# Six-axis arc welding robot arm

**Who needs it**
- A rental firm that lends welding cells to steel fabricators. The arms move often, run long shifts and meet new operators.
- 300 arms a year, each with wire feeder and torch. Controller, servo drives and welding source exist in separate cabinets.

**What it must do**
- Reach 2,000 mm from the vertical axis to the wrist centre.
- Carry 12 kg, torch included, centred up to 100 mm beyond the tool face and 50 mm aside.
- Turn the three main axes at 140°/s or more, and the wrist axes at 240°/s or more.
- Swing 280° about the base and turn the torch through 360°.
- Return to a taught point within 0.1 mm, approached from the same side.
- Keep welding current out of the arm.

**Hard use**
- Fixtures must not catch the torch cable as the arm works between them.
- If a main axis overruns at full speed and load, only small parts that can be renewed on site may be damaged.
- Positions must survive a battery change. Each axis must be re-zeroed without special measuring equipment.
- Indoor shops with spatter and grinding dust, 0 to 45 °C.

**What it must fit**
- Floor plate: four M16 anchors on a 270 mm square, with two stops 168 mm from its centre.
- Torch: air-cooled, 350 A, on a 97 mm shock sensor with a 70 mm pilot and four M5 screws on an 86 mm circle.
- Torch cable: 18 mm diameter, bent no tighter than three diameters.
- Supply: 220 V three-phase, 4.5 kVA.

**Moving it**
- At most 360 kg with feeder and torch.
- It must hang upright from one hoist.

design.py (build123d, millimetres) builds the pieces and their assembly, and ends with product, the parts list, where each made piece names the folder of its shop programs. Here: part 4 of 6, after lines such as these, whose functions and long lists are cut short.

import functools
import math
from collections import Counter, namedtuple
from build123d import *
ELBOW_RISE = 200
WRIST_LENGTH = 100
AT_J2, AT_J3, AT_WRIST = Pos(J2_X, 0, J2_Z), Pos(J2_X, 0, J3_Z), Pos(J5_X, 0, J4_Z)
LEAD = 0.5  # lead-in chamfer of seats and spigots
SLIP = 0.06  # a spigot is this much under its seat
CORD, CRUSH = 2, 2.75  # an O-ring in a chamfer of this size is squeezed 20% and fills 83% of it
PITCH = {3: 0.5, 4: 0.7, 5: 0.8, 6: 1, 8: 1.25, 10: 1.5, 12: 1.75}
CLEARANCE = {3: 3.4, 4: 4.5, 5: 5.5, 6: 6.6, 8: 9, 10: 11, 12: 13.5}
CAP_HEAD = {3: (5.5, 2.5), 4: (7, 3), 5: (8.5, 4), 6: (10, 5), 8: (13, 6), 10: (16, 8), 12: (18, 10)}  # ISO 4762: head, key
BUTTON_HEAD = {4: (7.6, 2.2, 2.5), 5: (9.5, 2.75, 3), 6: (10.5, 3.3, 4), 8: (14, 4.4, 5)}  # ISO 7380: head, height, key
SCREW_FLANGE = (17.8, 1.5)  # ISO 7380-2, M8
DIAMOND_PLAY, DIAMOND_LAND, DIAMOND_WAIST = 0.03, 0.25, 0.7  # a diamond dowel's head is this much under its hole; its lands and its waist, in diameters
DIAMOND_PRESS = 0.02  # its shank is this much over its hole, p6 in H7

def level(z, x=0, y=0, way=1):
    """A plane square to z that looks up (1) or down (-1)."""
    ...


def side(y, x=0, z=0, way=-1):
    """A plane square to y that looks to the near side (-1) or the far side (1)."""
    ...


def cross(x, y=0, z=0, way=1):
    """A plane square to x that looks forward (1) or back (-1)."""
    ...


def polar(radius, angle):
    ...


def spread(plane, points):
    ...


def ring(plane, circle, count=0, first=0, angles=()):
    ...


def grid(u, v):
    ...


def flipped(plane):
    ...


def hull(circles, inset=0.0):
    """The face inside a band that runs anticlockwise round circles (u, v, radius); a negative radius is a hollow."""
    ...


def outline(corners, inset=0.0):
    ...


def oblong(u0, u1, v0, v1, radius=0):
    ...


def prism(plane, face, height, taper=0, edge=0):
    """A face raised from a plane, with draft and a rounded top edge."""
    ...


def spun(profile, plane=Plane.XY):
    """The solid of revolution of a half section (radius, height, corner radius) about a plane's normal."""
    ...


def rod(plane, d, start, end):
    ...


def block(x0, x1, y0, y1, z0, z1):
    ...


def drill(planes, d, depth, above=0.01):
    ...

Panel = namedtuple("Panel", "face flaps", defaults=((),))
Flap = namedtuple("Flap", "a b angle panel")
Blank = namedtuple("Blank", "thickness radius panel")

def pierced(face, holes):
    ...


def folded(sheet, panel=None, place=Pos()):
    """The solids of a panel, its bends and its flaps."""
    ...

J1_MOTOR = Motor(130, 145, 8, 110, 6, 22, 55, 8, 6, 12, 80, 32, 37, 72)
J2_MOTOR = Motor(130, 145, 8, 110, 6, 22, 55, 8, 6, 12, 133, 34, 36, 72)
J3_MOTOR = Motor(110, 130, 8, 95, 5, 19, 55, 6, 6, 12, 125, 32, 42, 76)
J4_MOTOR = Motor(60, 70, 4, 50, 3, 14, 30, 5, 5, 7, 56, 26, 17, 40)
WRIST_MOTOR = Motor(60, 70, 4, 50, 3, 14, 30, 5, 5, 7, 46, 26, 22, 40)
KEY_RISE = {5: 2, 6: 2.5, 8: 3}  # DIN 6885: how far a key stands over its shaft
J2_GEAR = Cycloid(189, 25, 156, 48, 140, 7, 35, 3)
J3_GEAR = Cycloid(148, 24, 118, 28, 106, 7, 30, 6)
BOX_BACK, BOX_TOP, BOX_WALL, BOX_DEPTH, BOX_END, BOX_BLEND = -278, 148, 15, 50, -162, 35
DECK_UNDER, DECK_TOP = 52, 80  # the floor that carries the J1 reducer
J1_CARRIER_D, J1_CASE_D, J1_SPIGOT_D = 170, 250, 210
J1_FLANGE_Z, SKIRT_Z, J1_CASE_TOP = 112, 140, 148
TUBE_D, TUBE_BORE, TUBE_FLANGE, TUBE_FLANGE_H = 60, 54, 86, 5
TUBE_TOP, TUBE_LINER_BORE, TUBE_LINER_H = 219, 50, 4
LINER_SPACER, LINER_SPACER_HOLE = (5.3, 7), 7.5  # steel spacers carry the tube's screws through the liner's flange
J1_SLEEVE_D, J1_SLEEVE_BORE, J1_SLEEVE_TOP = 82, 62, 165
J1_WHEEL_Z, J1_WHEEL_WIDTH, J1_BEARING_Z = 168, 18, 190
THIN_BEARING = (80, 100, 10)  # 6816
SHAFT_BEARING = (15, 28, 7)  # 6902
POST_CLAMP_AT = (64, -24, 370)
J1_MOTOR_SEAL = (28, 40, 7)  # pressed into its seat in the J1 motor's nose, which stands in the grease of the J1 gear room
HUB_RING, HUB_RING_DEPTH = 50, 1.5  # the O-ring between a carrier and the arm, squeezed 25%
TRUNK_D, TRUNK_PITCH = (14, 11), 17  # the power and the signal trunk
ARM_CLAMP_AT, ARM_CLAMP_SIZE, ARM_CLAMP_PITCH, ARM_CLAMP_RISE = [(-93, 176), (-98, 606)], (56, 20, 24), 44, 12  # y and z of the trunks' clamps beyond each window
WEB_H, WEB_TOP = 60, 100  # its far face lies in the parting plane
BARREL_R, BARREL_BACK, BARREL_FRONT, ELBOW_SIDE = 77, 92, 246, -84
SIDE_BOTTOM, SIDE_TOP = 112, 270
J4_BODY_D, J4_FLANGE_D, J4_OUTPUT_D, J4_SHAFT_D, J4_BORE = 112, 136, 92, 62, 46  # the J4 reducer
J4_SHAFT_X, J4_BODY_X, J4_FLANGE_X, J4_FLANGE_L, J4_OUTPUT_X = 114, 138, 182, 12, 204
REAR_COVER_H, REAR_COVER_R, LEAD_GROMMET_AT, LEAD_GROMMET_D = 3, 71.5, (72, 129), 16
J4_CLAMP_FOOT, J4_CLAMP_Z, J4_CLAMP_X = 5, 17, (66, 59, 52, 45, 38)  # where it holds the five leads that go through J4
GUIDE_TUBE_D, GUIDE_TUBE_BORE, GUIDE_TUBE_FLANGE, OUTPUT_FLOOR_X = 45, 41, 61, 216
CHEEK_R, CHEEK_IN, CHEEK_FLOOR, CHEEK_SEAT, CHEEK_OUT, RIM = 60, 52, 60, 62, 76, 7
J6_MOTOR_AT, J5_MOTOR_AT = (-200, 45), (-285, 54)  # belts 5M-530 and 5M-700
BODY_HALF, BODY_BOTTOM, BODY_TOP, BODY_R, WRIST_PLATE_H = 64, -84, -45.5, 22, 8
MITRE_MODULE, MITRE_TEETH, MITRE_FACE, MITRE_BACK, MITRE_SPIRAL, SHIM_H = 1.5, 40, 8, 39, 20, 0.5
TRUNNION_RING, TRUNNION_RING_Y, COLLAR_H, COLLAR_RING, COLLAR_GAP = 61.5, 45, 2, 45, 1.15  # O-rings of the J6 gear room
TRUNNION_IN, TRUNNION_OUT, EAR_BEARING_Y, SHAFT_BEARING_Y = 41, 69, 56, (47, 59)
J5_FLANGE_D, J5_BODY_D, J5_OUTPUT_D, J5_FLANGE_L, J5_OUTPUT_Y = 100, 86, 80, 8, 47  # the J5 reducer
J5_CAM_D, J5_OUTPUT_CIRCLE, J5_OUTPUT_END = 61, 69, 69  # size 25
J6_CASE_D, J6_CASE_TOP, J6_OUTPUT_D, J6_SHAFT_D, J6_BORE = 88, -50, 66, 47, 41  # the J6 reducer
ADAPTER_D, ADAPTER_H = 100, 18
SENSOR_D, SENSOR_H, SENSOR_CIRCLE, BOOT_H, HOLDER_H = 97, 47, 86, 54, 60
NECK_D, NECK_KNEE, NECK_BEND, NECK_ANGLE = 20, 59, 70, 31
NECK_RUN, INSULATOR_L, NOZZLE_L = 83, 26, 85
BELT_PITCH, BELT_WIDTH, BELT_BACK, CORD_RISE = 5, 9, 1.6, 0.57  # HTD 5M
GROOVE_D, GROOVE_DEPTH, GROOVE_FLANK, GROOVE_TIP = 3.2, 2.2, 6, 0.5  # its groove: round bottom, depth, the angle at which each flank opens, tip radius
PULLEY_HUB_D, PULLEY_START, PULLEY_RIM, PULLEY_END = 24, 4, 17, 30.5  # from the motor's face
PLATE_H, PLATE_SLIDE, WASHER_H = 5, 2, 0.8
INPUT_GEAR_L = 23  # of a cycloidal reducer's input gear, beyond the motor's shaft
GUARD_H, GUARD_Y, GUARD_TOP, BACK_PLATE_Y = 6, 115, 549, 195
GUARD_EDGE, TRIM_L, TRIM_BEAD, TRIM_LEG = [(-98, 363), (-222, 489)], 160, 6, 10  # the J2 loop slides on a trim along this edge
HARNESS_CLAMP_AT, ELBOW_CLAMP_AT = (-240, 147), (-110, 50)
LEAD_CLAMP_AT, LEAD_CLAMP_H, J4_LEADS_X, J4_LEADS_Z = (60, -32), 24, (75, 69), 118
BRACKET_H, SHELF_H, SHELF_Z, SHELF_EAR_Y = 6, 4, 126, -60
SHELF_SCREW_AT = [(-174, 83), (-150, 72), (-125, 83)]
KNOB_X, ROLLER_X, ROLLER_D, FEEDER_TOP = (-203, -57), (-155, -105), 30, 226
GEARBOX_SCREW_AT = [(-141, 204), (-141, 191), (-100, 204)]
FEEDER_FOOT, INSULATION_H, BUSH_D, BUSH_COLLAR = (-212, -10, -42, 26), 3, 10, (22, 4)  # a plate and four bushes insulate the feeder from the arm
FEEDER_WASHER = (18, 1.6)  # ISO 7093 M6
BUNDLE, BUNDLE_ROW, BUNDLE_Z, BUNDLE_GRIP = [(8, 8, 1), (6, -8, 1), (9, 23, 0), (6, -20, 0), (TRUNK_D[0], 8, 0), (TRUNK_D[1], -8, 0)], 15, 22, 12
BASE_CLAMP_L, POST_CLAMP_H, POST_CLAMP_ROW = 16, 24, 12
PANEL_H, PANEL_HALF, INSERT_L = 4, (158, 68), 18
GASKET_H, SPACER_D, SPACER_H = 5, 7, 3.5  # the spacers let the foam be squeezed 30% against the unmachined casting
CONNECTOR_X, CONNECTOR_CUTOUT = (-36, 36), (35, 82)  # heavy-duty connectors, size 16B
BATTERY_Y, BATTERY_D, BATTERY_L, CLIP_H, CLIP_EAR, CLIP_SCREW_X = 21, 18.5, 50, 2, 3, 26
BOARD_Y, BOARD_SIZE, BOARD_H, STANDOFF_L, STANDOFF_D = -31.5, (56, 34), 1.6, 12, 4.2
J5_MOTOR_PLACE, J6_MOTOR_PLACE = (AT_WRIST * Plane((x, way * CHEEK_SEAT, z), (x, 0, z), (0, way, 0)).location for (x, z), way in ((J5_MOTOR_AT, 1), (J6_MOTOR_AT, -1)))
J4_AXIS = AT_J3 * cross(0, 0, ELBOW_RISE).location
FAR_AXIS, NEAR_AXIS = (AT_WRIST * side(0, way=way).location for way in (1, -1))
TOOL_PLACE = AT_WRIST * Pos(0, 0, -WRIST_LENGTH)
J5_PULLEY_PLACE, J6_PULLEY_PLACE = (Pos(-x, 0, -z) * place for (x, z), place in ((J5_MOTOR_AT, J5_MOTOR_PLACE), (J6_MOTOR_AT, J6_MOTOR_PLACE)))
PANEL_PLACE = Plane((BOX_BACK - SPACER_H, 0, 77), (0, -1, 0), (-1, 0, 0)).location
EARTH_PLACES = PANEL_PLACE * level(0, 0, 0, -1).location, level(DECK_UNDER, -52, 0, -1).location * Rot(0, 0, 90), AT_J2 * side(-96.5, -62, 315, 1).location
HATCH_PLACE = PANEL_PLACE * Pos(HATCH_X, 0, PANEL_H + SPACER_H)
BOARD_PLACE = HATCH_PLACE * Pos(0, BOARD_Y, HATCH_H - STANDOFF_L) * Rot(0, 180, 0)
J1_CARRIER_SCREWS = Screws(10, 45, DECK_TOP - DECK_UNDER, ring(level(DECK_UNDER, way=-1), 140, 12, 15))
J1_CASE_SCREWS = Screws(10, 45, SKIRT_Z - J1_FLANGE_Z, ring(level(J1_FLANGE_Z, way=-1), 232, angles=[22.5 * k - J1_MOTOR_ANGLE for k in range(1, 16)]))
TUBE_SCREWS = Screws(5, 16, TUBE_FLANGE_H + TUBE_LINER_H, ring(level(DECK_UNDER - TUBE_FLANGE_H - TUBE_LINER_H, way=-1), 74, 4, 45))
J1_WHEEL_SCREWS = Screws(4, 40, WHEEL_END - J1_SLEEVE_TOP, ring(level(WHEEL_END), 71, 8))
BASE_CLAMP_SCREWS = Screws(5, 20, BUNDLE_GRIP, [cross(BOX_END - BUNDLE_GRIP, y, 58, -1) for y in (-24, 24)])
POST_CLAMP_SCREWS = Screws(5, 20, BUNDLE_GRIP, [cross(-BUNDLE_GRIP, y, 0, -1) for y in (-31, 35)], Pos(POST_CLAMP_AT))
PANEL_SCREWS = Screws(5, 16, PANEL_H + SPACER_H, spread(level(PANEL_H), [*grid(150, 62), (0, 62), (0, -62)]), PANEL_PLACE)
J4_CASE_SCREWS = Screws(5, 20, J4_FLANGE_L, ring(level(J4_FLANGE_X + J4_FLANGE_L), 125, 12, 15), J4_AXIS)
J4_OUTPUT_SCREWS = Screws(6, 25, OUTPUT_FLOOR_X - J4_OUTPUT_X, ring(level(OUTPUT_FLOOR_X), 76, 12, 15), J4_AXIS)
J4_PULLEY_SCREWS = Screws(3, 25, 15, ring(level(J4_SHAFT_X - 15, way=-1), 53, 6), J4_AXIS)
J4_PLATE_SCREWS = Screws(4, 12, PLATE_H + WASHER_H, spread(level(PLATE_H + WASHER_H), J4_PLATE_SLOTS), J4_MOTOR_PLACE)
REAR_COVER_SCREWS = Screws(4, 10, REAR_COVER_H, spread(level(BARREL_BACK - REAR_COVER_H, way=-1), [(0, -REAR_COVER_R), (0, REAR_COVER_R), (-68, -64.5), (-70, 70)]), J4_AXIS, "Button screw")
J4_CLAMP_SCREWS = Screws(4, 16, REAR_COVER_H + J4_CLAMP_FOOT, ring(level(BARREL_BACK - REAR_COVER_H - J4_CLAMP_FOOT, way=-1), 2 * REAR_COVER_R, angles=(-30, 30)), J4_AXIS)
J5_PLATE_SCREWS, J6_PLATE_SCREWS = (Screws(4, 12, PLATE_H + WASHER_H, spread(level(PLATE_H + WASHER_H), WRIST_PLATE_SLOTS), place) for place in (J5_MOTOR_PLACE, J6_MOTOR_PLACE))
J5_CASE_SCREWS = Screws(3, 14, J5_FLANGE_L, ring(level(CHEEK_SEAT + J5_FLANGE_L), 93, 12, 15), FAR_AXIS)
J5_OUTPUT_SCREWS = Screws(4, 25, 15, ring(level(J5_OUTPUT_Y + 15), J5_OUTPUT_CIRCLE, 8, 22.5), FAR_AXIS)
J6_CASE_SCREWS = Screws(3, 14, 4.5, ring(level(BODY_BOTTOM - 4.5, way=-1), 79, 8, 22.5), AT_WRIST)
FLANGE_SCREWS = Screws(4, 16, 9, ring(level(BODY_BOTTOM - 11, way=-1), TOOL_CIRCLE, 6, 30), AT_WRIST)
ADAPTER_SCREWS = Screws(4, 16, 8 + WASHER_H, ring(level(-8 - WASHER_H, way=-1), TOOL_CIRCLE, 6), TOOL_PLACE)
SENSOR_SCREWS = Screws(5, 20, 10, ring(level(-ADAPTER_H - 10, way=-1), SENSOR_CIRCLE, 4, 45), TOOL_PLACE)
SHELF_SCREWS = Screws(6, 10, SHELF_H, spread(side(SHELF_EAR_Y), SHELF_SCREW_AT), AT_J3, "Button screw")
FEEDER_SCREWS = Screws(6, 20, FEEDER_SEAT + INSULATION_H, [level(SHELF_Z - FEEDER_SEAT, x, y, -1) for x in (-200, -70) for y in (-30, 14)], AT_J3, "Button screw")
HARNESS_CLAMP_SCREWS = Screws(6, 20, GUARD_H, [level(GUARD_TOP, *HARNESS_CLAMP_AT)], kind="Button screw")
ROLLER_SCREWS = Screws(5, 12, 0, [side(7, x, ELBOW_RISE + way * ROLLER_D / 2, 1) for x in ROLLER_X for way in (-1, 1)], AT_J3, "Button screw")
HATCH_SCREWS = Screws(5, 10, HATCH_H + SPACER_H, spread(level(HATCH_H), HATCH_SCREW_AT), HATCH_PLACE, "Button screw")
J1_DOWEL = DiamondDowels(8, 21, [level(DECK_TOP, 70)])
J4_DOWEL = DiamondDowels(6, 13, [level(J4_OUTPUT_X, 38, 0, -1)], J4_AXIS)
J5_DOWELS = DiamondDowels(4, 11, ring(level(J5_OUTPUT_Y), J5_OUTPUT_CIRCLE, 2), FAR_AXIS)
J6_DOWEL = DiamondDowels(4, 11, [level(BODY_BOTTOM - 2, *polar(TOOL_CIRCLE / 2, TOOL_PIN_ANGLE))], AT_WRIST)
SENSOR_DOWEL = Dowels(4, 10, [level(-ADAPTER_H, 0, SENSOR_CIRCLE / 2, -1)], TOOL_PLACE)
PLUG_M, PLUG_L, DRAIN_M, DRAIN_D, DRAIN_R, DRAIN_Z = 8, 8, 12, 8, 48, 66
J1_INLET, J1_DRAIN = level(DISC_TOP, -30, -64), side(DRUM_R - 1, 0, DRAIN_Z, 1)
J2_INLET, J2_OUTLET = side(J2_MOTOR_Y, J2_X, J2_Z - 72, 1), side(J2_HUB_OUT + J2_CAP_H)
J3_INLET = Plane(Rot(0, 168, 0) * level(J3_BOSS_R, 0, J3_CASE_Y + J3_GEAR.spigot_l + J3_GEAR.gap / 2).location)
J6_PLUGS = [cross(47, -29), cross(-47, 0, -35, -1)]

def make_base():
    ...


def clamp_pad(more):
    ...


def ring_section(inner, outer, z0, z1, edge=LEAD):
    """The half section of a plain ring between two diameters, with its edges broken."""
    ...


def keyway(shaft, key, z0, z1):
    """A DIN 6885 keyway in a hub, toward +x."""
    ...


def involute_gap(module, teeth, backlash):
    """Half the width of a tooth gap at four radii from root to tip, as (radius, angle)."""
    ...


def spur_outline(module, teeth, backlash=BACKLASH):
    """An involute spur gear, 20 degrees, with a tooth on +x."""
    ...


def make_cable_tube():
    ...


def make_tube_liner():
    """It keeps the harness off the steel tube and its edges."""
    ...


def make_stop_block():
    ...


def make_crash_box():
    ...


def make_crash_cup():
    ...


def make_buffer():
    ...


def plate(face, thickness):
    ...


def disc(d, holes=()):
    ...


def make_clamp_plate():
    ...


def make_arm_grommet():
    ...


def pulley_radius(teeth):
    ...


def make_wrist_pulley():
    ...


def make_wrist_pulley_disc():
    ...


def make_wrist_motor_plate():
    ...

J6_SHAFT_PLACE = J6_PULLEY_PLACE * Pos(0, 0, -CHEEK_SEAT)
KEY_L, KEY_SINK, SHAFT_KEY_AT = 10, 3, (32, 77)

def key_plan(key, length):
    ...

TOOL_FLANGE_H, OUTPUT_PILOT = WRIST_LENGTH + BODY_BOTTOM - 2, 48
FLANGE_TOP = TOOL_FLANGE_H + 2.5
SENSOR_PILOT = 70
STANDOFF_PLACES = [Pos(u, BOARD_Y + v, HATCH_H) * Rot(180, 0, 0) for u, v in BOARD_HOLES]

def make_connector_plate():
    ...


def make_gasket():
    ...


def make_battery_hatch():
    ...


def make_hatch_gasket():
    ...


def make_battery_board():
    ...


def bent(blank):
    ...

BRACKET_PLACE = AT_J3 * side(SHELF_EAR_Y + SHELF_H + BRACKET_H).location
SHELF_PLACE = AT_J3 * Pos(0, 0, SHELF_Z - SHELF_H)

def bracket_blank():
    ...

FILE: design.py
def shelf_blank():
    near, (back, front), root = SHELF_EAR_Y + 2 * SHELF_H, (-213, -86), SHELF_Z - 2 * SHELF_H
    face = outline([(back, near), (front, near), (front, near + 8, 3), (-4, near + 8, 5), (-4, 30, 5), (-92, 30, 4), (-92, 72, 5), (-128, 72, 5), (-128, 30, 4), (back, 30, 5)])
    ear = outline([(0, 0), (front - back, 0), (front - back, 30, 35), (front - back - 28, 56, 6), (22, 56, 6), (0, 30, 35)])
    ear = pierced(ear, [(front - x, root - z, CLEARANCE[6]) for x, z in SHELF_SCREW_AT])
    holes = [(*ELBOW_CLAMP_AT, CLEARANCE[6]), *((u, v, BUSH_D + 0.4) for u, v in FEEDER_SCREWS.points(SHELF_PLACE))]
    return Blank(SHELF_H, SHELF_H, Panel(pierced(face, holes), [Flap((back, near), (front, near), -90, Panel(ear))]))


def make_feeder_bracket():
    with BuildPart() as bracket:
        add(folded(bracket_blank()))
        SHELF_SCREWS.tap(BRACKET_PLACE, BRACKET_H + 2)
    return bracket.part


def make_feeder_shelf():
    return bent(shelf_blank())


INSULATION_BLANK = pierced(oblong(*(edge + way for edge, way in zip(FEEDER_FOOT, (-1, 1, -1, 1))), 5), [(u, v, BUSH_D + 0.4) for u, v in FEEDER_SCREWS.points(SHELF_PLACE)])


def make_feeder_insulation():
    return plate(INSULATION_BLANK, INSULATION_H)


BUSH_BORE, BUSH_END = 6.2, BUSH_COLLAR[1] + SHELF_H + 2
BUSH_SECTION = [(0, 0), (BUSH_COLLAR[0] / 2, 0), (BUSH_COLLAR[0] / 2, BUSH_COLLAR[1]), (BUSH_D / 2, BUSH_COLLAR[1]), (BUSH_D / 2, BUSH_END - 0.3), (BUSH_D / 2 - 0.3, BUSH_END), (0, BUSH_END)]


def make_insulating_bush():
    """Its collar stands out beyond the steel washer, and its shank reaches through the shelf into the insulating plate."""
    with BuildPart() as bush:
        add(spun(BUSH_SECTION))
        drill([level(BUSH_END)], BUSH_BORE, BUSH_END + 0.5)
    return bush.part


FLAP_Y = ELBOW_SIDE + 0.3

def rear_cover_blank():
    """Its flap shuts the open side of the elbow cover's cable duct, and keeps fingers from the J4 belt."""
    root, low, high, start = FLAP_Y + 2 * REAR_COVER_H, SIDE_BOTTOM + 2 - ELBOW_RISE, -30, BARREL_BACK - 2 * REAR_COVER_H
    face = hull([(0, 0, BARREL_R - 0.5), (ELBOW_SIDE + 3.5, SIDE_TOP - ELBOW_RISE - 3.5, 3), (ELBOW_SIDE + 0.5, high + 3, 0), (root, high + 3, 0), (root, low, 0)])
    face = pierced(face, [(0, 0, GUIDE_TUBE_D + 0.4), *((u, v, CLEARANCE[4]) for u, v in REAR_COVER_SCREWS.points(J4_AXIS) + J4_CLAMP_SCREWS.points(J4_AXIS))])
    flap = outline([(0, 0), (high - low, 0), (high - low, 4), (38, 13, 20), (14, 34, 6), (-32, -26, 6), (-3.5, -51, 2), (-3.5, 0)])
    flap = pierced(flap, [(LEAD_GROMMET_AT[1] - ELBOW_RISE - low, start - LEAD_GROMMET_AT[0], LEAD_GROMMET_D)])
    return Blank(REAR_COVER_H, REAR_COVER_H, Panel(face, [Flap((root, high), (root, low), -90, Panel(flap))]))


def make_rear_cover():
    return bent(rear_cover_blank())


def make_battery_clip():
    """A cradle over both cells, which insulates them; its low end walls leave room for their leads."""
    half, reach = BATTERY_D + 0.1, BATTERY_L / 2 + 0.3
    with BuildPart() as clip:
        add(prism(level(-8), oblong(-half - CLIP_H, half + CLIP_H, -reach - CLIP_H, reach + CLIP_H, 2), 8 + CLIP_H))
        add(prism(level(-BATTERY_D), oblong(-half - CLIP_H, half + CLIP_H, -12, 12), BATTERY_D))
        add(prism(level(-BATTERY_D), oblong(-CLIP_SCREW_X - 5, CLIP_SCREW_X + 5, -12, 12, 4), CLIP_EAR))
        add([block(-half, half, -reach, reach, -BATTERY_D - 1, 0), *(rod(level(0, way * CLIP_SCREW_X), CLEARANCE[4], -BATTERY_D - 1, 0) for way in (-1, 1))], mode=Mode.SUBTRACT)
    return clip.part


# ================================================================ bought parts
RUN = 0.05  # between the fixed and the moving part of a unit


def turned(*sections):
    with BuildPart() as part:
        add([spun(s) for s in sections])
    return part.part


def holes_for(screws, place):
    """A bought unit's tapped holes."""
    add([rod(p, screws.m, 1, -screws.thread) for p in screws.mouths(place)], mode=Mode.SUBTRACT)


def shaft_key(motor, z):
    plane = Plane((motor.shaft / 2 - 2, 0, z), (0, 0, 1), (1, 0, 0))
    return prism(plane, hull(key_plan(motor.key - 0.02, motor.shaft_l - motor.pilot_h - 8)), 2 + KEY_RISE[motor.key])


def octagon(across, corner):
    half = across / 2
    return outline([(a * u, b * v, 2) for a, b, turn in ((1, 1, 1), (-1, 1, -1), (-1, -1, 1), (1, -1, -1)) for u, v in ((half, half - corner), (half - corner, half))[::turn]])


def make_motor(motor):
    """A servo motor's frame with its stator; the shaft points along +z and the plugs toward +x."""
    half, inner = motor.flange / 2, polar(motor.circle / 2, 45)[0] - CAP_HEAD[motor.bolt][0] / 2 - 1
    fluted = outline([(a * u, b * v, 1) for a, b, turn in ((1, 1, 1), (-1, 1, -1), (-1, -1, 1), (1, -1, -1)) for u, v in ((half, inner - 2), (inner, inner), (inner - 2, half))[::turn]])
    with BuildPart() as frame:
        add(prism(level(-motor.ear), octagon(motor.flange, motor.flange / 20), motor.ear))
        add(prism(level(-motor.stator), fluted, motor.stator - motor.ear))
        add(spun([(0, 0), ((motor.pilot - SLIP) / 2, 0), ((motor.pilot - SLIP) / 2, motor.pilot_h - LEAD), ((motor.pilot - SLIP) / 2 - LEAD, motor.pilot_h), (0, motor.pilot_h)]))
        add([rod(Plane.XY, motor.flange / 2 + 1, -motor.ear, 8 - motor.stator), rod(Plane.XY, motor.shaft + 6 + RUN, 10, -motor.stator - 1)], mode=Mode.SUBTRACT)
        add([rod(p, CLEARANCE[motor.bolt], 0, -motor.ear) for p in ring(Plane.XY, motor.circle, 4, 45)], mode=Mode.SUBTRACT)
        if motor == J1_MOTOR:
            add(rod(level(motor.pilot_h), J1_MOTOR_SEAL[1], 0, -J1_MOTOR_SEAL[2]), mode=Mode.SUBTRACT)
    return frame.part


def end_thread(motor):
    return {"male": False, "d": motor.end_screw, "pitch": PITCH[motor.end_screw], "from": (0, 0, motor.shaft_l), "to": (0, 0, motor.shaft_l - 2.5 * motor.end_screw)}


def make_rotor(motor):
    journal, drum, stub = motor.shaft / 2 + 3, motor.flange / 4, motor.shaft / 2 - 0.01
    back, end = -motor.stator - motor.brake, motor.shaft_l
    with BuildPart() as rotor:
        add(spun([(0, back), (journal, back), (journal, 8 + RUN - motor.stator), (drum, 8 + RUN - motor.stator), (drum, -motor.ear - RUN), (journal, -motor.ear - RUN), (journal, motor.pilot_h + 1),
                  (stub, motor.pilot_h + 1), (stub, end - LEAD), (stub - LEAD, end), (motor.end_screw / 2, end), (motor.end_screw / 2, end - 2.5 * motor.end_screw), (0, end - 2.5 * motor.end_screw)]))
        add(shaft_key(motor, (end + motor.pilot_h) / 2 + 1))
    return rotor.part


def make_brake(motor):
    with BuildPart() as brake:
        add(prism(level(-motor.stator - motor.brake), octagon(motor.flange - 2, motor.flange * 0.29), motor.brake))
        add(rod(Plane.XY, motor.shaft + 7, 0, -400), mode=Mode.SUBTRACT)
    return brake.part


def plug_at(motor, way):
    """Where the power (1) and the encoder lead (-1) leave a motor. A wrist motor has angled plugs on its end face, which are pushed on through the window in the other cheek."""
    size = 22 if motor.flange > 100 else 12
    if motor == WRIST_MOTOR:
        return Vector(10, way * size * 0.6, -motor.stator - motor.brake - motor.encoder - size / 2), size
    return Vector(motor.flange / 2 - 1, way * size * 0.6, -motor.stator - motor.brake - size / 2), size


def make_encoder(motor):
    """The encoder under its cap, with the motor's two keyed plugs."""
    z, r = -motor.stator - motor.brake, motor.encoder_d / 2
    with BuildPart() as encoder:
        add(spun([(0, z - motor.encoder), (r, z - motor.encoder, 3), (r, z), (r - 3, z), (r - 3, z - 4), (0, z - 4)]))
        for way in (1, -1):
            mouth, size = plug_at(motor, way)
            add(prism(level(mouth.Z + size / 2, 0, mouth.Y, -1), oblong(-10 if motor == WRIST_MOTOR else r * 0.75, mouth.X - 4, -size / 2, size / 2, 1), size))
            add(rod(cross(mouth.X, mouth.Y, mouth.Z), size - 2, 0, -5))
    return encoder.part


def main_bearing_sizes(gear):
    """Bore, outside and the two places of a cycloidal reducer's angular contact pair."""
    return gear.carrier - 10, gear.carrier + 4, (8 - gear.spigot_l, 5)


def make_main_bearing(bore_d, outside, *_):
    return turned(ring_section(bore_d + RUN, outside, 0, 10))


def make_cycloid_case(gear, screws, place):
    waist, outside, (back, front) = main_bearing_sizes(gear)
    r, spigot_r = gear.flange / 2, (gear.spigot - SLIP) / 2
    with BuildPart() as case:
        add(spun([(outside / 2, -gear.spigot_l), (spigot_r - 1, -gear.spigot_l), (spigot_r, 1 - gear.spigot_l), (spigot_r, 0), (r, 0), (r, gear.flange_l, 1), (outside / 2, gear.flange_l),
                  (outside / 2, front), (waist / 2 + 1, front), (waist / 2 + 1, back + 10), (outside / 2, back + 10)]))
        screws.clear(place, sunk=gear.flange_l - screws.grip)
    return case.part


def make_cycloid_carrier(gear, screws, dowel, place):
    waist, _, (back, front) = main_bearing_sizes(gear)
    r, end, way = (gear.carrier - SLIP) / 2, gear.flange_l + gear.proud, gear.sleeve / 2 + 1
    with BuildPart() as carrier:
        add(spun([(way, -gear.spigot_l), (r, -gear.spigot_l), (r, back - RUN), (waist / 2, back - RUN), (waist / 2, front + 10 + RUN), (r, front + 10 + RUN), (r, end - LEAD), (r - LEAD, end), (way, end)]))
        holes_for(screws, place)
        dowel.holes(place)
    return carrier.part


def make_input_gear(gear, motor):
    """A cycloidal reducer's input gear, in its motor's frame."""
    start, end = motor.pilot_h + 2, motor.shaft_l + INPUT_GEAR_L
    with BuildPart() as part:
        add(spun([(motor.shaft / 2, start), (gear.sleeve / 2 - 1, start), (gear.sleeve / 2, start + 3), (gear.sleeve / 2, end - 14), (0, end - 14), (0, motor.shaft_l), (motor.shaft / 2, motor.shaft_l)]))
        add(prism(level(end - 14), spur_outline(1.25, 18), 14))
        add([keyway(motor.shaft, motor.key, 0, motor.shaft_l), rod(Plane.XY, CLEARANCE[6], 0, end)], mode=Mode.SUBTRACT)
    return part.part


J1_MAIN_BEARING = (160, 186, (98, 132))


def make_j1_case():
    waist, outside, (low, high) = J1_MAIN_BEARING
    body, flange = (J1_SPIGOT_D - SLIP) / 2, J1_CASE_D / 2
    with BuildPart() as case:
        add(spun([(outside / 2, 92), (body, 92), (body, J1_FLANGE_Z), (flange, J1_FLANGE_Z), (flange, SKIRT_Z), (body, SKIRT_Z), (body, J1_CASE_TOP - 1), (body - 1, J1_CASE_TOP), (outside / 2, J1_CASE_TOP),
                  (outside / 2, high), (waist / 2 + 1, high), (waist / 2 + 1, low + 10), (outside / 2, low + 10)]))
        J1_CASE_SCREWS.clear()
    return case.part


def make_j1_carrier():
    waist, _, (low, high) = J1_MAIN_BEARING
    r, sleeve = (J1_CARRIER_D - SLIP) / 2, J1_SLEEVE_D / 2 + RUN / 2
    with BuildPart() as carrier:
        add(spun([(TUBE_D / 2 + 0.5, DECK_TOP), (r - LEAD, DECK_TOP), (r, DECK_TOP + LEAD), (r, low - RUN), (waist / 2, low - RUN), (waist / 2, high + 10 + RUN), (r, high + 10 + RUN), (r, J1_CASE_TOP - 3),
                  (sleeve, J1_CASE_TOP - 3), (sleeve, 130 + RUN), (46, 130 + RUN), (46, 120 - RUN), (sleeve, 120 - RUN), (sleeve, 100), (TUBE_D / 2 + 0.5, 100)]))
        holes_for(J1_CARRIER_SCREWS, Pos())
        J1_DOWEL.holes()
        add(rod(level(0, 0, DRAIN_R), DRAIN_D, DECK_TOP, 128), mode=Mode.SUBTRACT)  # its grease port
    return carrier.part


def make_j1_sleeve():
    r = J1_SLEEVE_D / 2 - 0.01
    with BuildPart() as sleeve:
        add(spun([(J1_SLEEVE_BORE / 2, 101), (r, 101), (r, 120), (45, 120), (45, 130), (r, 130), (r, J1_SLEEVE_TOP - LEAD), (r - LEAD, J1_SLEEVE_TOP), (J1_SLEEVE_BORE / 2, J1_SLEEVE_TOP)]))
        holes_for(J1_WHEEL_SCREWS, Pos())
    return sleeve.part


def make_j4_case():
    shaft, body, out, front = J4_SHAFT_D / 2 + RUN / 2, (J4_BODY_D - SLIP) / 2, J4_OUTPUT_D / 2 + RUN / 2, J4_FLANGE_X + J4_FLANGE_L
    with BuildPart() as case:
        add(spun([(shaft, J4_BODY_X), (body - 1, J4_BODY_X), (body, J4_BODY_X + 1), (body, J4_FLANGE_X), (J4_FLANGE_D / 2, J4_FLANGE_X), (J4_FLANGE_D / 2, front), (out, front), (out, 190 + RUN), (51, 190 + RUN),
                  (51, 180 - RUN), (out, 180 - RUN), (out, 166), (42.3, 166), (42.3, 146), (shaft, 146)]))
        J4_CASE_SCREWS.clear(J4_AXIS)
    return case.part


def make_j4_output():
    shaft, out = J4_SHAFT_D / 2 + RUN / 2, J4_OUTPUT_D / 2 - 0.01
    with BuildPart() as cup:
        add(spun([(41, 148), (42, 148), (42, 174), (out, 174), (out, 180), (50.9, 180), (50.9, 190), (out, 190), (out, J4_OUTPUT_X), (J4_BORE / 2, J4_OUTPUT_X), (J4_BORE / 2, 198), (shaft, 198), (shaft, 176), (41, 176)]))
        holes_for(J4_OUTPUT_SCREWS, J4_AXIS)
        J4_DOWEL.holes(J4_AXIS)
    return cup.part


def make_j4_wave_generator():
    shaft = J4_SHAFT_D / 2 - 0.01
    with BuildPart() as cam:
        add(spun([(J4_BORE / 2, J4_SHAFT_X), (shaft, J4_SHAFT_X), (shaft, 146 + RUN), (40.7, 146 + RUN), (40.7, 162), (shaft, 162), (shaft, 198 - RUN), (J4_BORE / 2, 198 - RUN)]))
        holes_for(J4_PULLEY_SCREWS, J4_AXIS)
    return cam.part


def make_j5_case():
    body, out, front = (J5_BODY_D - SLIP) / 2, J5_OUTPUT_D / 2 + 0.01, CHEEK_SEAT + J5_FLANGE_L
    with BuildPart() as case:
        add(spun([(out, CHEEK_IN + 1), (body - LEAD, CHEEK_IN + 1), (body, CHEEK_IN + 1 + LEAD), (body, CHEEK_SEAT), (J5_FLANGE_D / 2, CHEEK_SEAT), (J5_FLANGE_D / 2, front), (out, front), (out, 63 + RUN),
                  (out + 1.5, 63 + RUN), (out + 1.5, 57 - RUN), (out, 57 - RUN)]))
        J5_CASE_SCREWS.clear(FAR_AXIS)
    return case.part


def make_j5_output():
    out, cam, hub = (J5_OUTPUT_D - SLIP) / 2, J5_CAM_D / 2 + 0.1, 18
    with BuildPart() as output:
        add(spun([(hub, J5_OUTPUT_Y), (out - LEAD, J5_OUTPUT_Y), (out, J5_OUTPUT_Y + LEAD), (out, 57), (out + 1.4, 57), (out + 1.4, 63), (out, 63), (out, J5_OUTPUT_END), (hub, J5_OUTPUT_END),
                  (hub, 60 + RUN), (cam, 60 + RUN), (cam, 54 - RUN), (hub, 54 - RUN)]))
        J5_OUTPUT_SCREWS.clear(FAR_AXIS, sunk=J5_OUTPUT_END - J5_OUTPUT_Y - J5_OUTPUT_SCREWS.grip)
        J5_DOWELS.holes(FAR_AXIS)
    return output.part


def make_j5_wave_generator():
    """With its input shaft, in the frame of its pulley."""
    m, hub, cam, stub = WRIST_MOTOR, 18 - RUN / 2, J5_CAM_D / 2, WRIST_MOTOR.shaft / 2 - 0.01
    with BuildPart() as part:
        add(spun([(0, -12), (hub, -12), (hub, -8), (cam, -8), (cam, -2), (hub, -2), (hub, 2), (10, 2), (10, PULLEY_START), (stub, PULLEY_START), (stub, m.shaft_l), (m.end_screw / 2, m.shaft_l),
                  (m.end_screw / 2, m.shaft_l - 2.5 * m.end_screw), (0, m.shaft_l - 2.5 * m.end_screw)]))
        add(shaft_key(m, (m.shaft_l + m.pilot_h) / 2 + 1))
    return part.part


J6_SHAFT_TOP, J6_FLAT_R = -33, 22.8


def make_j6_case():
    body, out, shaft = (J6_CASE_D - SLIP) / 2, J6_OUTPUT_D / 2 + RUN / 2, J6_SHAFT_D / 2 + RUN / 2
    with BuildPart() as case:
        add(spun([(out, BODY_BOTTOM), (body, BODY_BOTTOM), (body, J6_CASE_TOP - 1), (body - 1, J6_CASE_TOP), (shaft, J6_CASE_TOP), (shaft, -56), (out, -56), (out, -72 + RUN), (36, -72 + RUN), (36, -80 - RUN), (out, -80 - RUN)]))
        holes_for(J6_CASE_SCREWS, AT_WRIST)
    return case.part


def make_j6_output():
    out, face, recess = J6_OUTPUT_D / 2, TOOL_FLANGE_H - WRIST_LENGTH, FLANGE_TOP + COLLAR_H + COLLAR_GAP - WRIST_LENGTH
    with BuildPart() as cup:
        add(spun([(OUTPUT_PILOT / 2, face), (out, face), (out, -80), (35.9, -80), (35.9, -72), (out, -72), (out, -57), (32, -57), (32, -74), (J6_BORE / 2, -74), (J6_BORE / 2, recess), (OUTPUT_PILOT / 2, recess)]))
        holes_for(FLANGE_SCREWS, AT_WRIST)
        J6_DOWEL.holes(AT_WRIST)
    return cup.part


def make_j6_wave_generator():
    """Its hollow shaft has a flat under each of the ring gear's set screws."""
    shaft = J6_SHAFT_D / 2 - 0.01
    with BuildPart() as cam:
        add(spun([(J6_BORE / 2, RUN - 74), (shaft, RUN - 74), (shaft, -66), (31.7, -66), (31.7, -56 - RUN), (shaft, -56 - RUN), (shaft, J6_SHAFT_TOP), (J6_BORE / 2, J6_SHAFT_TOP)]))
        add([AT_WRIST.inverse() * RING_MITRE_PLACE * p.location * block(-3, 3, -8, 8, -6, 0) for p in RING_SET_SCREWS], mode=Mode.SUBTRACT)
    return cam.part


def mitre_teeth(hub, hand):
    """A spiral mitre gear of right (1) or left hand (-1), with its apex at the origin and its hub toward +z; a tooth's heel lies on +x."""
    cone = MITRE_MODULE * MITRE_TEETH / 2 * math.sqrt(2)
    toe, s = 1 - MITRE_FACE / cone, math.sqrt(0.5)
    on_back = lambda rise: ((cone + rise) * s, (cone - rise) * s)
    tip, heel = on_back(MITRE_MODULE), on_back(-2.2 * MITRE_MODULE)
    blank = spun([hub[0], (heel[0] * toe, heel[1] * toe), (tip[0] * toe, tip[1] * toe), tip, heel, *hub[1:]][::-1])
    flank = [(r - cone, r * math.radians(a)) for r, a in involute_gap(MITRE_MODULE, MITRE_TEETH / s, 0.15)]
    flank.append((flank[-1][0] + 0.5, flank[-1][1] + 0.2))
    corners = [Vector(on_back(rise)[0], way * half, on_back(rise)[1]) for way in (1, -1) for rise, half in flank[::way]]
    twist = hand * math.degrees(math.tan(math.radians(MITRE_SPIRAL)) / s)
    gap = Solid.make_loft([Wire.make_polygon([(c * f).rotate(Axis.Z, twist * math.log(f)) for c in corners]) for f in (toe - 0.03, (toe + 1) / 2, 1.03)])
    return blank.cut(*[Rot(0, 0, (k + 0.5) * 360 / MITRE_TEETH) * gap for k in range(MITRE_TEETH)])


SHAFT_SET_SCREW = Plane((0, 13 - 0.01, 35.5), (1, 0, 0), (0, 1, 0))
RING_SET_SCREWS = [Plane((*polar(J6_FLAT_R + 6, a), 40), (0, 0, 1), (*polar(1, a), 0)) for a in (0, 90)]
RING_MITRE_PLACE = AT_WRIST * Rot(0, 0, -90 + 180 / MITRE_TEETH - math.degrees(math.atan2(J6_MOTOR_AT[1], -J6_MOTOR_AT[0]))) * Rot(180, 0, 0)


def make_shaft_mitre():
    r = WRIST_MOTOR.shaft / 2
    with BuildPart() as gear:
        add(mitre_teeth([(r, 26.2), (14, 32.4), (14, MITRE_BACK), (r, MITRE_BACK)], 1))
        add([keyway(WRIST_MOTOR.shaft, WRIST_MOTOR.key, 20, 45), rod(SHAFT_SET_SCREW, 4, 2, -7)], mode=Mode.SUBTRACT)
    return gear.part


def make_ring_mitre():
    with BuildPart() as gear:
        add(mitre_teeth([(J6_BORE / 2, 26.2), (29.5, 35), (29.5, 46), (J6_SHAFT_D / 2, 46), (J6_SHAFT_D / 2, -J6_SHAFT_TOP), (J6_BORE / 2, -J6_SHAFT_TOP)], -1))
        add([rod(p, 4, 2, -7) for p in RING_SET_SCREWS], mode=Mode.SUBTRACT)
    return gear.part


def make_belt(teeth, span):
    """An HTD belt round two like pulleys, one at the origin and one on +x."""
    r, crown, start = pulley_radius(teeth), GROOVE_D / 2 - 0.15, (PULLEY_RIM + PULLEY_END - BELT_WIDTH) / 2
    band = hull([(0, 0, r + BELT_BACK), (span, 0, r + BELT_BACK)]).cut(hull([(0, 0, r), (span, 0, r)]))
    spots = [(x, way * (r - 0.45)) for way in (1, -1) for x in range(3 * BELT_PITCH, int(span) - 2 * BELT_PITCH, BELT_PITCH)]
    with BuildPart() as belt:
        extrude(level(start) * band.fuse(*[Pos(p) * Face(Wire.make_circle(crown)) for p in spots]).face(), BELT_WIDTH, dir=(0, 0, 1))
    return belt.part


def make_bearing_ring(sizes, inner):
    bore_d, outside, width = sizes
    split = bore_d + 0.32 * (outside - bore_d)
    return turned(ring_section(bore_d, split, 0, width, 0.3) if inner else ring_section(split + 0.5, outside, 0, width, 0.3))


def make_lip_seal(sizes):
    """As sold, its rubber coat is 0.2 over its seat."""
    bore_r, outside, width, k = sizes[0] / 2, sizes[1] / 2 + 0.1, sizes[2], min((sizes[1] - sizes[0]) / 15, 1)
    return turned([(bore_r + k, 0), (outside, 0), (outside, width), (outside - 1.5 * k, width), (outside - 1.5 * k, 1.5 * k), (bore_r + 2.5 * k, 1.5 * k), (bore_r + 2 * k, width - 2 * k),
                   (bore_r + 0.8 * k, width - 2 * k), (bore_r - 0.15, width - 3.2 * k), (bore_r + k, 2 * k)])


def make_o_ring(bore_d, cord=CORD):
    with BuildPart() as o_ring:
        Torus((bore_d + cord) / 2, cord / 2)
    return o_ring.part


def make_washer():
    return plate(disc(9, [(0, 0, 4.3)]), WASHER_H)


def make_toothed_washer():
    """As it lies when tightened."""
    return plate(disc(8, [(0, 0, 4.3)]).cut(*[Rot(0, 0, 36 * k) * oblong(3, 5, -0.3, 0.3) for k in range(10)]).face(), WASHER_H)


def make_shim():
    return plate(disc(20, [(0, 0, WRIST_MOTOR.shaft + 0.1)]), SHIM_H)


def make_feeder_washer():
    return plate(disc(FEEDER_WASHER[0], [(0, 0, 6.4)]), FEEDER_WASHER[1])


@functools.cache
def make_dowel(d, length):
    tip = 0.1 * d
    return turned([(0, 0), (d / 2 - tip, 0), (d / 2, tip), (d / 2, length - tip), (d / 2 - tip, length), (0, length)])


@functools.cache
def make_diamond_dowel(d, length):
    """A round shank, and a head that bears on two lands, toward +y and -y."""
    tip, half, shank, r, land, waist = 0.1 * d, length / 2, (d + DIAMOND_PRESS) / 2, (d - DIAMOND_PLAY) / 2, DIAMOND_LAND * d / 2, DIAMOND_WAIST * d / 2
    with BuildPart() as dowel:
        add(spun([(0, half), (r, half), (r, length - tip), (r - tip, length), (0, length)]))
        add(prism(level(half), outline([(waist, 0), (land, d / 2), (-land, d / 2), (-waist, 0), (-land, -d / 2), (land, -d / 2)]), half), mode=Mode.INTERSECT)
        add(spun([(0, 0), (shank - tip, 0), (shank, tip), (shank, half), (0, half)]))
    return dowel.part


def make_gasket_spacer():
    return plate(disc(SPACER_D, [(0, 0, 5.3)]), SPACER_H)


def make_liner_spacer():
    return plate(disc(LINER_SPACER[1], [(0, 0, LINER_SPACER[0])]), TUBE_LINER_H)


def socket(across, top, depth):
    return prism(level(top - depth), outline([polar(across / math.sqrt(3), 60 * k) for k in range(6)]), depth + 1)


@functools.cache
def make_screw(kind, m, length):
    tip = min(0.12 * m, 0.6)
    shank = [(0, -length), (m / 2 - tip, -length), (m / 2, tip - length), (m / 2, 0)]
    with BuildPart() as screw:
        if kind == "Screw":
            (d, key), high = CAP_HEAD[m], m
            add(spun([*shank, (d / 2, 0), (d / 2, 0.9 * m), (d / 2 - 0.09 * m, m), (0, m)]))
        else:
            d, high, key = BUTTON_HEAD[m]
            add(spun([*shank, (d / 2, 0), (d / 2, 0.15 * high), (0.4 * d, 0.7 * high, 0.3 * d), (0.65 * key, high), (0, high)]))
        if kind == "Flange screw":
            add(rod(Plane.XY, SCREW_FLANGE[0], 0, SCREW_FLANGE[1]))
        add(socket(key, high, 0.55 * high), mode=Mode.SUBTRACT)
    return screw.part


def make_set_screw(m, length):
    with BuildPart() as screw:
        add(spun([(0, -length), (0.38 * m, -length), (m / 2, 0.12 * m - length), (m / 2, 0), (0, 0)]))
        add(socket(m / 2, 0, 0.45 * m), mode=Mode.SUBTRACT)
    return screw.part


def make_key():
    return plate(hull(key_plan(WRIST_MOTOR.key - 0.02, KEY_L - 0.02)), WRIST_MOTOR.key)


# The pins of the two inserts, as (u, v, diameter): modules of 4 x 40 A, 4 x 40 A, 8 x 16 A and 12 x 10 A, and 72 x 10 A
POWER_PINS = [*((u, v, 4) for u in (-10.5, -3.5, 3.5, 10.5) for v in (-24, -8)), *((u, v, 2.5) for u in (-9, -3, 3, 9) for v in (5, 11)), *((u, v, 1.6) for u in (-9, -3, 3, 9) for v in (19, 24, 29))]
SIGNAL_PINS = [(4.5 * (i - 2.5), 5 * (k - 5.5), 1.6) for i in range(6) for k in range(12)]


def make_connector(pins):
    """A bulkhead housing of size 16B with its insert and two locking levers."""
    with BuildPart() as connector:
        add(prism(level(PANEL_H), oblong(-21.5, 21.5, -56.5, 56.5, 4), 4))
        add(prism(level(PANEL_H + 4), oblong(-21.5, 21.5, -46, 46, 4), 24))
        add(prism(level(-INSERT_L), oblong(-17, 17, -40.5, 40.5, 2), INSERT_L + PANEL_H))
        add(prism(level(14), oblong(-17, 17, -41, 41, 2), 20), mode=Mode.SUBTRACT)
        add([block(-23.5, 23.5, way * 38 - 5, way * 38 + 5, 16, 36) - block(-21, 21, -60, 60, 10, 34) for way in (-1, 1)])
        add([rod(level(0, u, v), d, 14, 26) for u, v, d in pins])
        add([rod(p, CLEARANCE[4], 0, PANEL_H + 5) for p in spread(Plane.XY, grid(16, 51.5))], mode=Mode.SUBTRACT)
    return connector.part


def make_battery():
    return turned([(0, -BATTERY_L / 2), (BATTERY_D / 2, -BATTERY_L / 2, 1), (BATTERY_D / 2, BATTERY_L / 2, 1), (0, BATTERY_L / 2)])


def make_standoff():
    return turned([(1.5, 0), (STANDOFF_D / 2, 0), (STANDOFF_D / 2, STANDOFF_L), (1.5, STANDOFF_L)])


def make_earth_lug():
    with BuildPart() as lug:
        extrude(pierced(hull([(0, 0, 4.5), (0, 12, 2.5)]), [(0, 0, 4.3)]), 1, dir=(0, 0, 1))
        add(rod(side(10, 0, 2.2, 1), 4.2, 0, 8))
    return lug.part


CLAMP_DROP, KNOB_STUD = 22, 16


def make_harness_clamp():
    with BuildPart() as clamp:
        add(prism(level(-32), oblong(-10, 10, -20, 20, 3), 32))
        add([rod(cross(0, way * TRUNK_PITCH / 2, -CLAMP_DROP), d, -12, 12) for way, d in zip((-1, 1), TRUNK_D)], mode=Mode.SUBTRACT)
        add(rod(Plane.XY, 6, 0, -HARNESS_CLAMP_SCREWS.thread), mode=Mode.SUBTRACT)
    return clamp.part


def make_arm_clamp():
    """Its two screws draw the halves onto the trunks; the mouths are flared."""
    length, width, high = ARM_CLAMP_SIZE
    with BuildPart() as clamp:
        add(prism(Plane.XY, clamp_pad(0), high))
        for way, d in zip((-1, 1), TRUNK_D):
            flare = [(d / 2 + 1.5, -width / 2), (d / 2, 4 - width / 2, 6), (d / 2, width / 2 - 4, 6), (d / 2 + 1.5, width / 2)]
            add(spun([(0, -width / 2), *flare, (0, width / 2)], side(0, way * TRUNK_PITCH / 2, ARM_CLAMP_RISE)), mode=Mode.SUBTRACT)
        for seat_plane in ring(level(BUNDLE_GRIP), ARM_CLAMP_PITCH, 2):
            add([rod(seat_plane, CLEARANCE[5], 0, -BUNDLE_GRIP), rod(seat_plane, 9, 0, high)], mode=Mode.SUBTRACT)
    return clamp.part


def make_edge_trim():
    """A U profile with a round bead, along z; the plate's edge lies at x = 0 and its middle at y = 0."""
    with BuildPart() as trim:
        extrude(hull([(0, 0, TRIM_BEAD), (3 - TRIM_LEG, 0, GUARD_H / 2 + 2)]).cut(oblong(-2 * TRIM_LEG, 0, 0.2 - GUARD_H / 2, GUARD_H / 2 - 0.2)).face(), TRIM_L / 2, both=True)
    return trim.part


def make_lead_clamp():
    x, z = LEAD_CLAMP_AT[0], WEB_TOP - 0.5
    with BuildPart() as clamp:
        add(prism(Plane.XY, oblong(-6, 20, -6, 6, 2), LEAD_CLAMP_H))
        add([rod(Plane.XY, CLEARANCE[4], 0, LEAD_CLAMP_H), *(rod(side(0, u - x, J4_LEADS_Z - z), 5, -7, 7) for u in J4_LEADS_X)], mode=Mode.SUBTRACT)
    return clamp.part


def make_base_clamp():
    with BuildPart() as clamp:
        add(prism(cross(BOX_END - BASE_CLAMP_L), oblong(-34, 34, 13.5, 66, 3), BASE_CLAMP_L))
        add([rod(cross(BOX_END, y, BUNDLE_Z + row * BUNDLE_ROW), d, 0, -BASE_CLAMP_L) for d, y, row in (*BUNDLE, (4, 0, 1))], mode=Mode.SUBTRACT)
        BASE_CLAMP_SCREWS.clear(sunk=BASE_CLAMP_L - BUNDLE_GRIP)
    return clamp.part


def make_post_clamp():
    depth = POST_CLAMP_ROW + BUNDLE_ROW + 7
    with BuildPart() as clamp:
        add(prism(level(-POST_CLAMP_H / 2), oblong(-depth, 0, -38, 42, 1), POST_CLAMP_H))
        add([rod(level(0, -POST_CLAMP_ROW - row * BUNDLE_ROW, y), d, -POST_CLAMP_H, POST_CLAMP_H) for d, y, row in BUNDLE], mode=Mode.SUBTRACT)
        POST_CLAMP_SCREWS.clear(Pos(POST_CLAMP_AT), sunk=depth - BUNDLE_GRIP)
    return clamp.part


def make_j4_clamp():
    """It stands on the rear cover, under two of its screws."""
    (y, z), foot = J4_CLAMP_SCREWS.points(J4_AXIS)[0], BARREL_BACK - REAR_COVER_H
    with BuildPart() as clamp:
        add(prism(level(foot, y, 0, -1), oblong(-6, 6, -abs(z) - 6, abs(z) + 6, 3), J4_CLAMP_FOOT))
        add(prism(level(foot, y, J4_CLAMP_Z, -1), oblong(-6, 6, -10, 10, 2), foot - min(J4_CLAMP_X) + 6))
        add([rod(cross(y, J4_CLAMP_Z, x), 5 if k else 4, -7, 7) for k, x in enumerate(J4_CLAMP_X)], mode=Mode.SUBTRACT)
        J4_CLAMP_SCREWS.clear(J4_AXIS, through=J4_CLAMP_FOOT)
    return clamp.part


def make_lead_grommet():
    neck, lip, h = LEAD_GROMMET_D / 2, LEAD_GROMMET_D / 2 + 1.5, REAR_COVER_H
    return turned([(5.5, -2, 0.8), (lip, -2, 1.2), (lip, 0), (neck, 0), (neck, h), (neck + 0.6, h), (neck - 0.5, h + 3), (5.5, h + 3, 0.8)])


def make_junction():
    """The multi-pin connector where the arm's harness meets the leads of the elbow and the wrist."""
    with BuildPart() as box:
        add(prism(Plane.XY, oblong(-35, 35, -26, 26, 4), 36, edge=3))
        add(prism(Plane.XY, oblong(-5, 15, -41, 41, 5), 4))
        add([rod(p, CLEARANCE[4], 0, 5) for p in spread(Plane.XY, [(5, -34), (5, 34)])], mode=Mode.SUBTRACT)
    return box.part

def feeder_frame():
    """The four-roller feeder's frame, about J3: foot, wall, pressure arms, wire inlet and torch cable outlet."""
    wire = cross(0, 0, ELBOW_RISE)
    with BuildPart() as frame:
        add(prism(level(SHELF_Z + INSULATION_H), oblong(*FEEDER_FOOT, 4), 10))
        add(prism(side(-6), outline([(-225, 150, 6), (-205, SHELF_Z + 6), (-14, SHELF_Z + 6), (-14, 212, 8), (-45, FEEDER_TOP, 8), (-225, FEEDER_TOP, 6)]), 12))
        add([prism(side(10), oblong(x - 14, x + 14, 186, FEEDER_TOP, 4), 16) for x in KNOB_X])
        add(prism(side(-18), oblong(-78, -44, 134, 222, 6), 26))
        add([rod(side(0, x, ELBOW_RISE + way * ROLLER_D / 2, 1), 8, -6, 7) for x in ROLLER_X for way in (-1, 1)])
        add([rod(wire, 14, -240, -216), rod(wire, 26, -44, -8)])
        add(rod(wire, 3, -250, 0), mode=Mode.SUBTRACT)
        add([rod(level(FEEDER_TOP, x), 6, -1, KNOB_STUD) for x in KNOB_X])
        holes_for(FEEDER_SCREWS, AT_J3)
        holes_for(ROLLER_SCREWS, AT_J3)
    return frame.part


def feeder_gearbox():
    with BuildPart() as gearbox:
        add(prism(side(-18), hull([(-180, 212, 6), (-172, 158, 18), (-140, 130, -16), (-108, 162, 23), (-84, 166, 5), (-84, 212, 6)]), 44, edge=4))
        add(prism(side(-62, -108, 164), disc(30, [(0, 0, 8)]), 2))
        add([prism(side(-62, x, z), disc(6).cut(outline([polar(1.7, 60 * k) for k in range(6)])).face(), 2) for x, z in GEARBOX_SCREW_AT])
    return gearbox.part


def feeder_motor():
    with BuildPart() as motor:
        add(prism(side(-18), oblong(-232, -190.5, 154, 224, 14), 46, edge=10))
        add(spun([(0, -250), (50, -250, 5), (50, -241, 2), (30, -241), (30, -228), (0, -228)], cross(0, -38, ELBOW_RISE + 2)))
        add([block(-241, 0, -18, 30, 100, 300), rod(cross(0, 0, ELBOW_RISE), 8, -260, -230)], mode=Mode.SUBTRACT)
    return motor.part


def make_wire_feeder():
    with BuildPart() as feeder:
        add([feeder_frame(), feeder_gearbox(), feeder_motor()])
    return feeder.part


def make_feed_roller():
    r = ROLLER_D / 2 - 0.05
    return turned([(4, -6), (r, -6), (r, -0.6), (r - 0.6, 0), (r, 0.6), (r, 7), (4, 7)])


def make_tension_knob():
    with BuildPart() as knob:
        add(spun([(0, KNOB_STUD + 4), (3, KNOB_STUD + 4), (3, 0), (11, 0), (11, 5), (6, 6), (6, 8), (9, 9), (9, 12), (11, 12), (11, 48, 1.5), (0, 48)]))
        add([rod(p, 2, 13, 49) for p in ring(Plane.XY, 22.6, 12)], mode=Mode.SUBTRACT)
    return knob.part


SENSOR_END = -ADAPTER_H - SENSOR_H
HOLDER_END = SENSOR_END - BOOT_H - HOLDER_H


def make_shock_sensor():
    r, pilot = SENSOR_D / 2, (SENSOR_PILOT - SLIP) / 2
    with BuildPart() as sensor:
        add(spun([(4, SENSOR_END), (r - 1.5, SENSOR_END, 1), (r, -ADAPTER_H), (pilot, -ADAPTER_H), (pilot, 1.5 - ADAPTER_H), (4, 1.5 - ADAPTER_H)]))
        add([rod(p, 12, 0, SENSOR_H) for p in SENSOR_SCREWS.seats(TOOL_PLACE)], mode=Mode.SUBTRACT)
        SENSOR_SCREWS.clear(TOOL_PLACE)
        SENSOR_DOWEL.holes(TOOL_PLACE)
        add([Rot(0, 0, 5 + 120 * k) * rod(cross(r, 0, SENSOR_END + 6), 4, 0, -4) for k in range(3)], mode=Mode.SUBTRACT)  # the sockets of the boot's set screws
    return sensor.part


def make_sensor_boot():
    z = SENSOR_END
    return turned([(4, z), (4, z - BOOT_H), (23, z - BOOT_H), (30, z - 46, 4), (31, z - 32, 3), (44, z - 14, 6), (45, z)])


def make_neck_holder():
    z = HOLDER_END
    with BuildPart() as holder:
        add(spun([(NECK_D / 2, z), (17, z, 3), (24, z + 38, 60), (22, z + HOLDER_H), (4, z + HOLDER_H), (4, z + 30), (NECK_D / 2, z + 30)]))
        add(rod(side(-17, -4, z + HOLDER_H - 7), 5, 0, 10), mode=Mode.SUBTRACT)
        add([block(0, 30, -0.75, 0.75, z, z + 28), *(rod(cross(19, 0, z + up), 5, 0, 10) for up in (34, HOLDER_H - 7))], mode=Mode.SUBTRACT)  # its clamping slit, and screw sockets
    return holder.part


NECK_KNEE_AT = Vector(0, 0, HOLDER_END - NECK_KNEE)
NECK_WAY = Vector(-math.sin(math.radians(NECK_ANGLE)), 0, -math.cos(math.radians(NECK_ANGLE)))
NOZZLE_PLACE = TOOL_PLACE * Plane(NECK_KNEE_AT + NECK_WAY * NECK_RUN, (0, 1, 0), NECK_WAY).location


def make_torch_neck():
    with BuildPart() as neck:
        with BuildLine() as path:
            FilletPolyline((0, 0, HOLDER_END + 30), NECK_KNEE_AT, NECK_KNEE_AT + NECK_WAY * NECK_RUN, radius=NECK_BEND)
        sweep(level(HOLDER_END + 30) * disc(NECK_D, [(0, 0, 8)]), path.line)
    return neck.part


def make_insulator():
    with BuildPart() as insulator:
        add(spun([(4, 0), (11, 0), (11, INSULATOR_L), (9, INSULATOR_L), (9, INSULATOR_L + 12), (4, INSULATOR_L + 12)]))
        add(rod(cross(-11, 0, 0.65 * INSULATOR_L), 4, -1, 2), mode=Mode.SUBTRACT)  # the socket of its set screw
    return insulator.part


def make_contact_tip():
    start, end = INSULATOR_L + 12, INSULATOR_L + NOZZLE_L - 2
    with BuildPart() as tip:
        add(spun([(4, start), (6.5, start), (6.5, end - 30), (4, end - 28), (4, end - 4), (2, end), (0.7, end), (0.7, end - 32), (4, end - 36)]))
        add(rod(cross(0, 0, start + 16), 3, -8, 8), mode=Mode.SUBTRACT)  # gas ports
    return tip.part


def make_gas_nozzle():
    end = INSULATOR_L + NOZZLE_L
    return turned([(9, INSULATOR_L), (11, INSULATOR_L), (11, end - 22, 40), (7.5, end), (6.3, end), (9, end - 22)])


# ================================================================ the robot
if __name__ == "__main__":
    motors = (J1_MOTOR, J2_MOTOR, J3_MOTOR, J4_MOTOR, WRIST_MOTOR)
    frame, rotor, brake, encoder = ({m: make(m) for m in motors} for make in (make_motor, make_rotor, make_brake, make_encoder))
    j1_bearing, j2_bearing, j3_bearing = (make_main_bearing(*sizes) for sizes in (J1_MAIN_BEARING, main_bearing_sizes(J2_GEAR), main_bearing_sizes(J3_GEAR)))
    thin_inner, thin_outer, shaft_inner, shaft_outer = (make_bearing_ring(sizes, inner) for sizes in (THIN_BEARING, SHAFT_BEARING) for inner in (True, False))
    buffer, stop_block, clamp_plate, battery, standoff = make_buffer(), make_stop_block(), make_clamp_plate(), make_battery(), make_standoff()
    toothed_washer, insulating_bush, crash_box, crash_cup = make_toothed_washer(), make_insulating_bush(), make_crash_box(), make_crash_cup()
    pulley, pulley_disc, wrist_motor_plate, key = make_wrist_pulley(), make_wrist_pulley_disc(), make_wrist_motor_plate(), make_key()
    roller, knob, grease_plug, set_screw = make_feed_roller(), make_tension_knob(), make_set_screw(PLUG_M, PLUG_L), make_set_screw(4, 6)
    harness_clamp, grommet, earth_lug, washer, liner_spacer = make_harness_clamp(), make_arm_grommet(), make_earth_lug(), make_washer(), make_liner_spacer()
    gasket_spacer, hub_ring, arm_clamp, feeder_washer = make_gasket_spacer(), make_o_ring(HUB_RING), make_arm_clamp(), make_feeder_washer()
    wrist_motors = (J5_MOTOR_PLACE, J6_MOTOR_PLACE)
    wrist_pulleys = (*wrist_motors, J5_PULLEY_PLACE, J6_PULLEY_PLACE)
    thin_bearings = (Pos(0, 0, J1_BEARING_Z), NEAR_AXIS * Pos(0, 0, EAR_BEARING_Y))
    plugs = (J1_INLET.location, J2_INLET.location, AT_J3 * J3_INLET.location, *(AT_WRIST * p.location for p in J6_PLUGS))
    washer_seats = [p for s in (J4_PLATE_SCREWS, J5_PLATE_SCREWS, J6_PLATE_SCREWS, ADAPTER_SCREWS) for p in s.seats()]
    in_chamfer = Pos(0, 0, -0.4 * CORD)
    set_screws = (J6_SHAFT_PLACE * SHAFT_SET_SCREW.location, *(RING_MITRE_PLACE * p.location for p in RING_SET_SCREWS))

    assembly = Compound(children=[
        Pos() * make_base(),  # Base-1
        Pos() * make_cable_tube(),  # Cable tube-1
        Pos() * make_tube_liner(),  # Tube liner-1
        *[flipped(p).location * liner_spacer for p in TUBE_SCREWS.seats()],  # Liner spacer
        Pos() * make_base_clamp(),  # Base clamp-1
        Pos(0, DRAIN_R, DECK_TOP - HUB_RING_DEPTH / 2) * make_o_ring(DRAIN_D),  # Drain O-ring-1
        J1_DRAIN.location * make_set_screw(DRAIN_M, DRAIN_M),  # Drain plug-1
        level(DECK_TOP).location * in_chamfer * make_o_ring(TUBE_D),  # Tube O-ring-1
        PANEL_PLACE * Pos(0, 0, -(SPACER_H + GASKET_H) / 2) * make_gasket(),  # Gasket-1
        *[p.location * gasket_spacer for p in PANEL_SCREWS.mouths() + HATCH_SCREWS.mouths()],  # Gasket spacer
        PANEL_PLACE * make_connector_plate(),  # Connector plate-1
        PANEL_PLACE * Pos(CONNECTOR_X[0], 0) * make_connector(POWER_PINS),  # Connector-1
        PANEL_PLACE * Pos(CONNECTOR_X[1], 0) * make_connector(SIGNAL_PINS),  # Signal connector-1
        HATCH_PLACE * Pos(0, 0, -(SPACER_H + GASKET_H) / 2) * make_hatch_gasket(),  # Hatch gasket-1
        HATCH_PLACE * make_battery_hatch(),  # Battery hatch-1
        *[HATCH_PLACE * Pos(way * BATTERY_D / 2, BATTERY_Y, -BATTERY_D / 2) * Rot(90, 0, 0) * battery for way in (-1, 1)],  # Backup cell
        HATCH_PLACE * Pos(0, BATTERY_Y, -BATTERY_D) * Rot(180, 0, 0) * make_battery_clip(),  # Battery clip-1
        *[HATCH_PLACE * place * standoff for place in STANDOFF_PLACES],  # Standoff
        BOARD_PLACE * make_battery_board(),  # Battery board-1
        *[place * earth_lug for place in EARTH_PLACES],  # Earth lug
        *[p.offset(-WASHER_H).location * washer for p in washer_seats],  # Washer
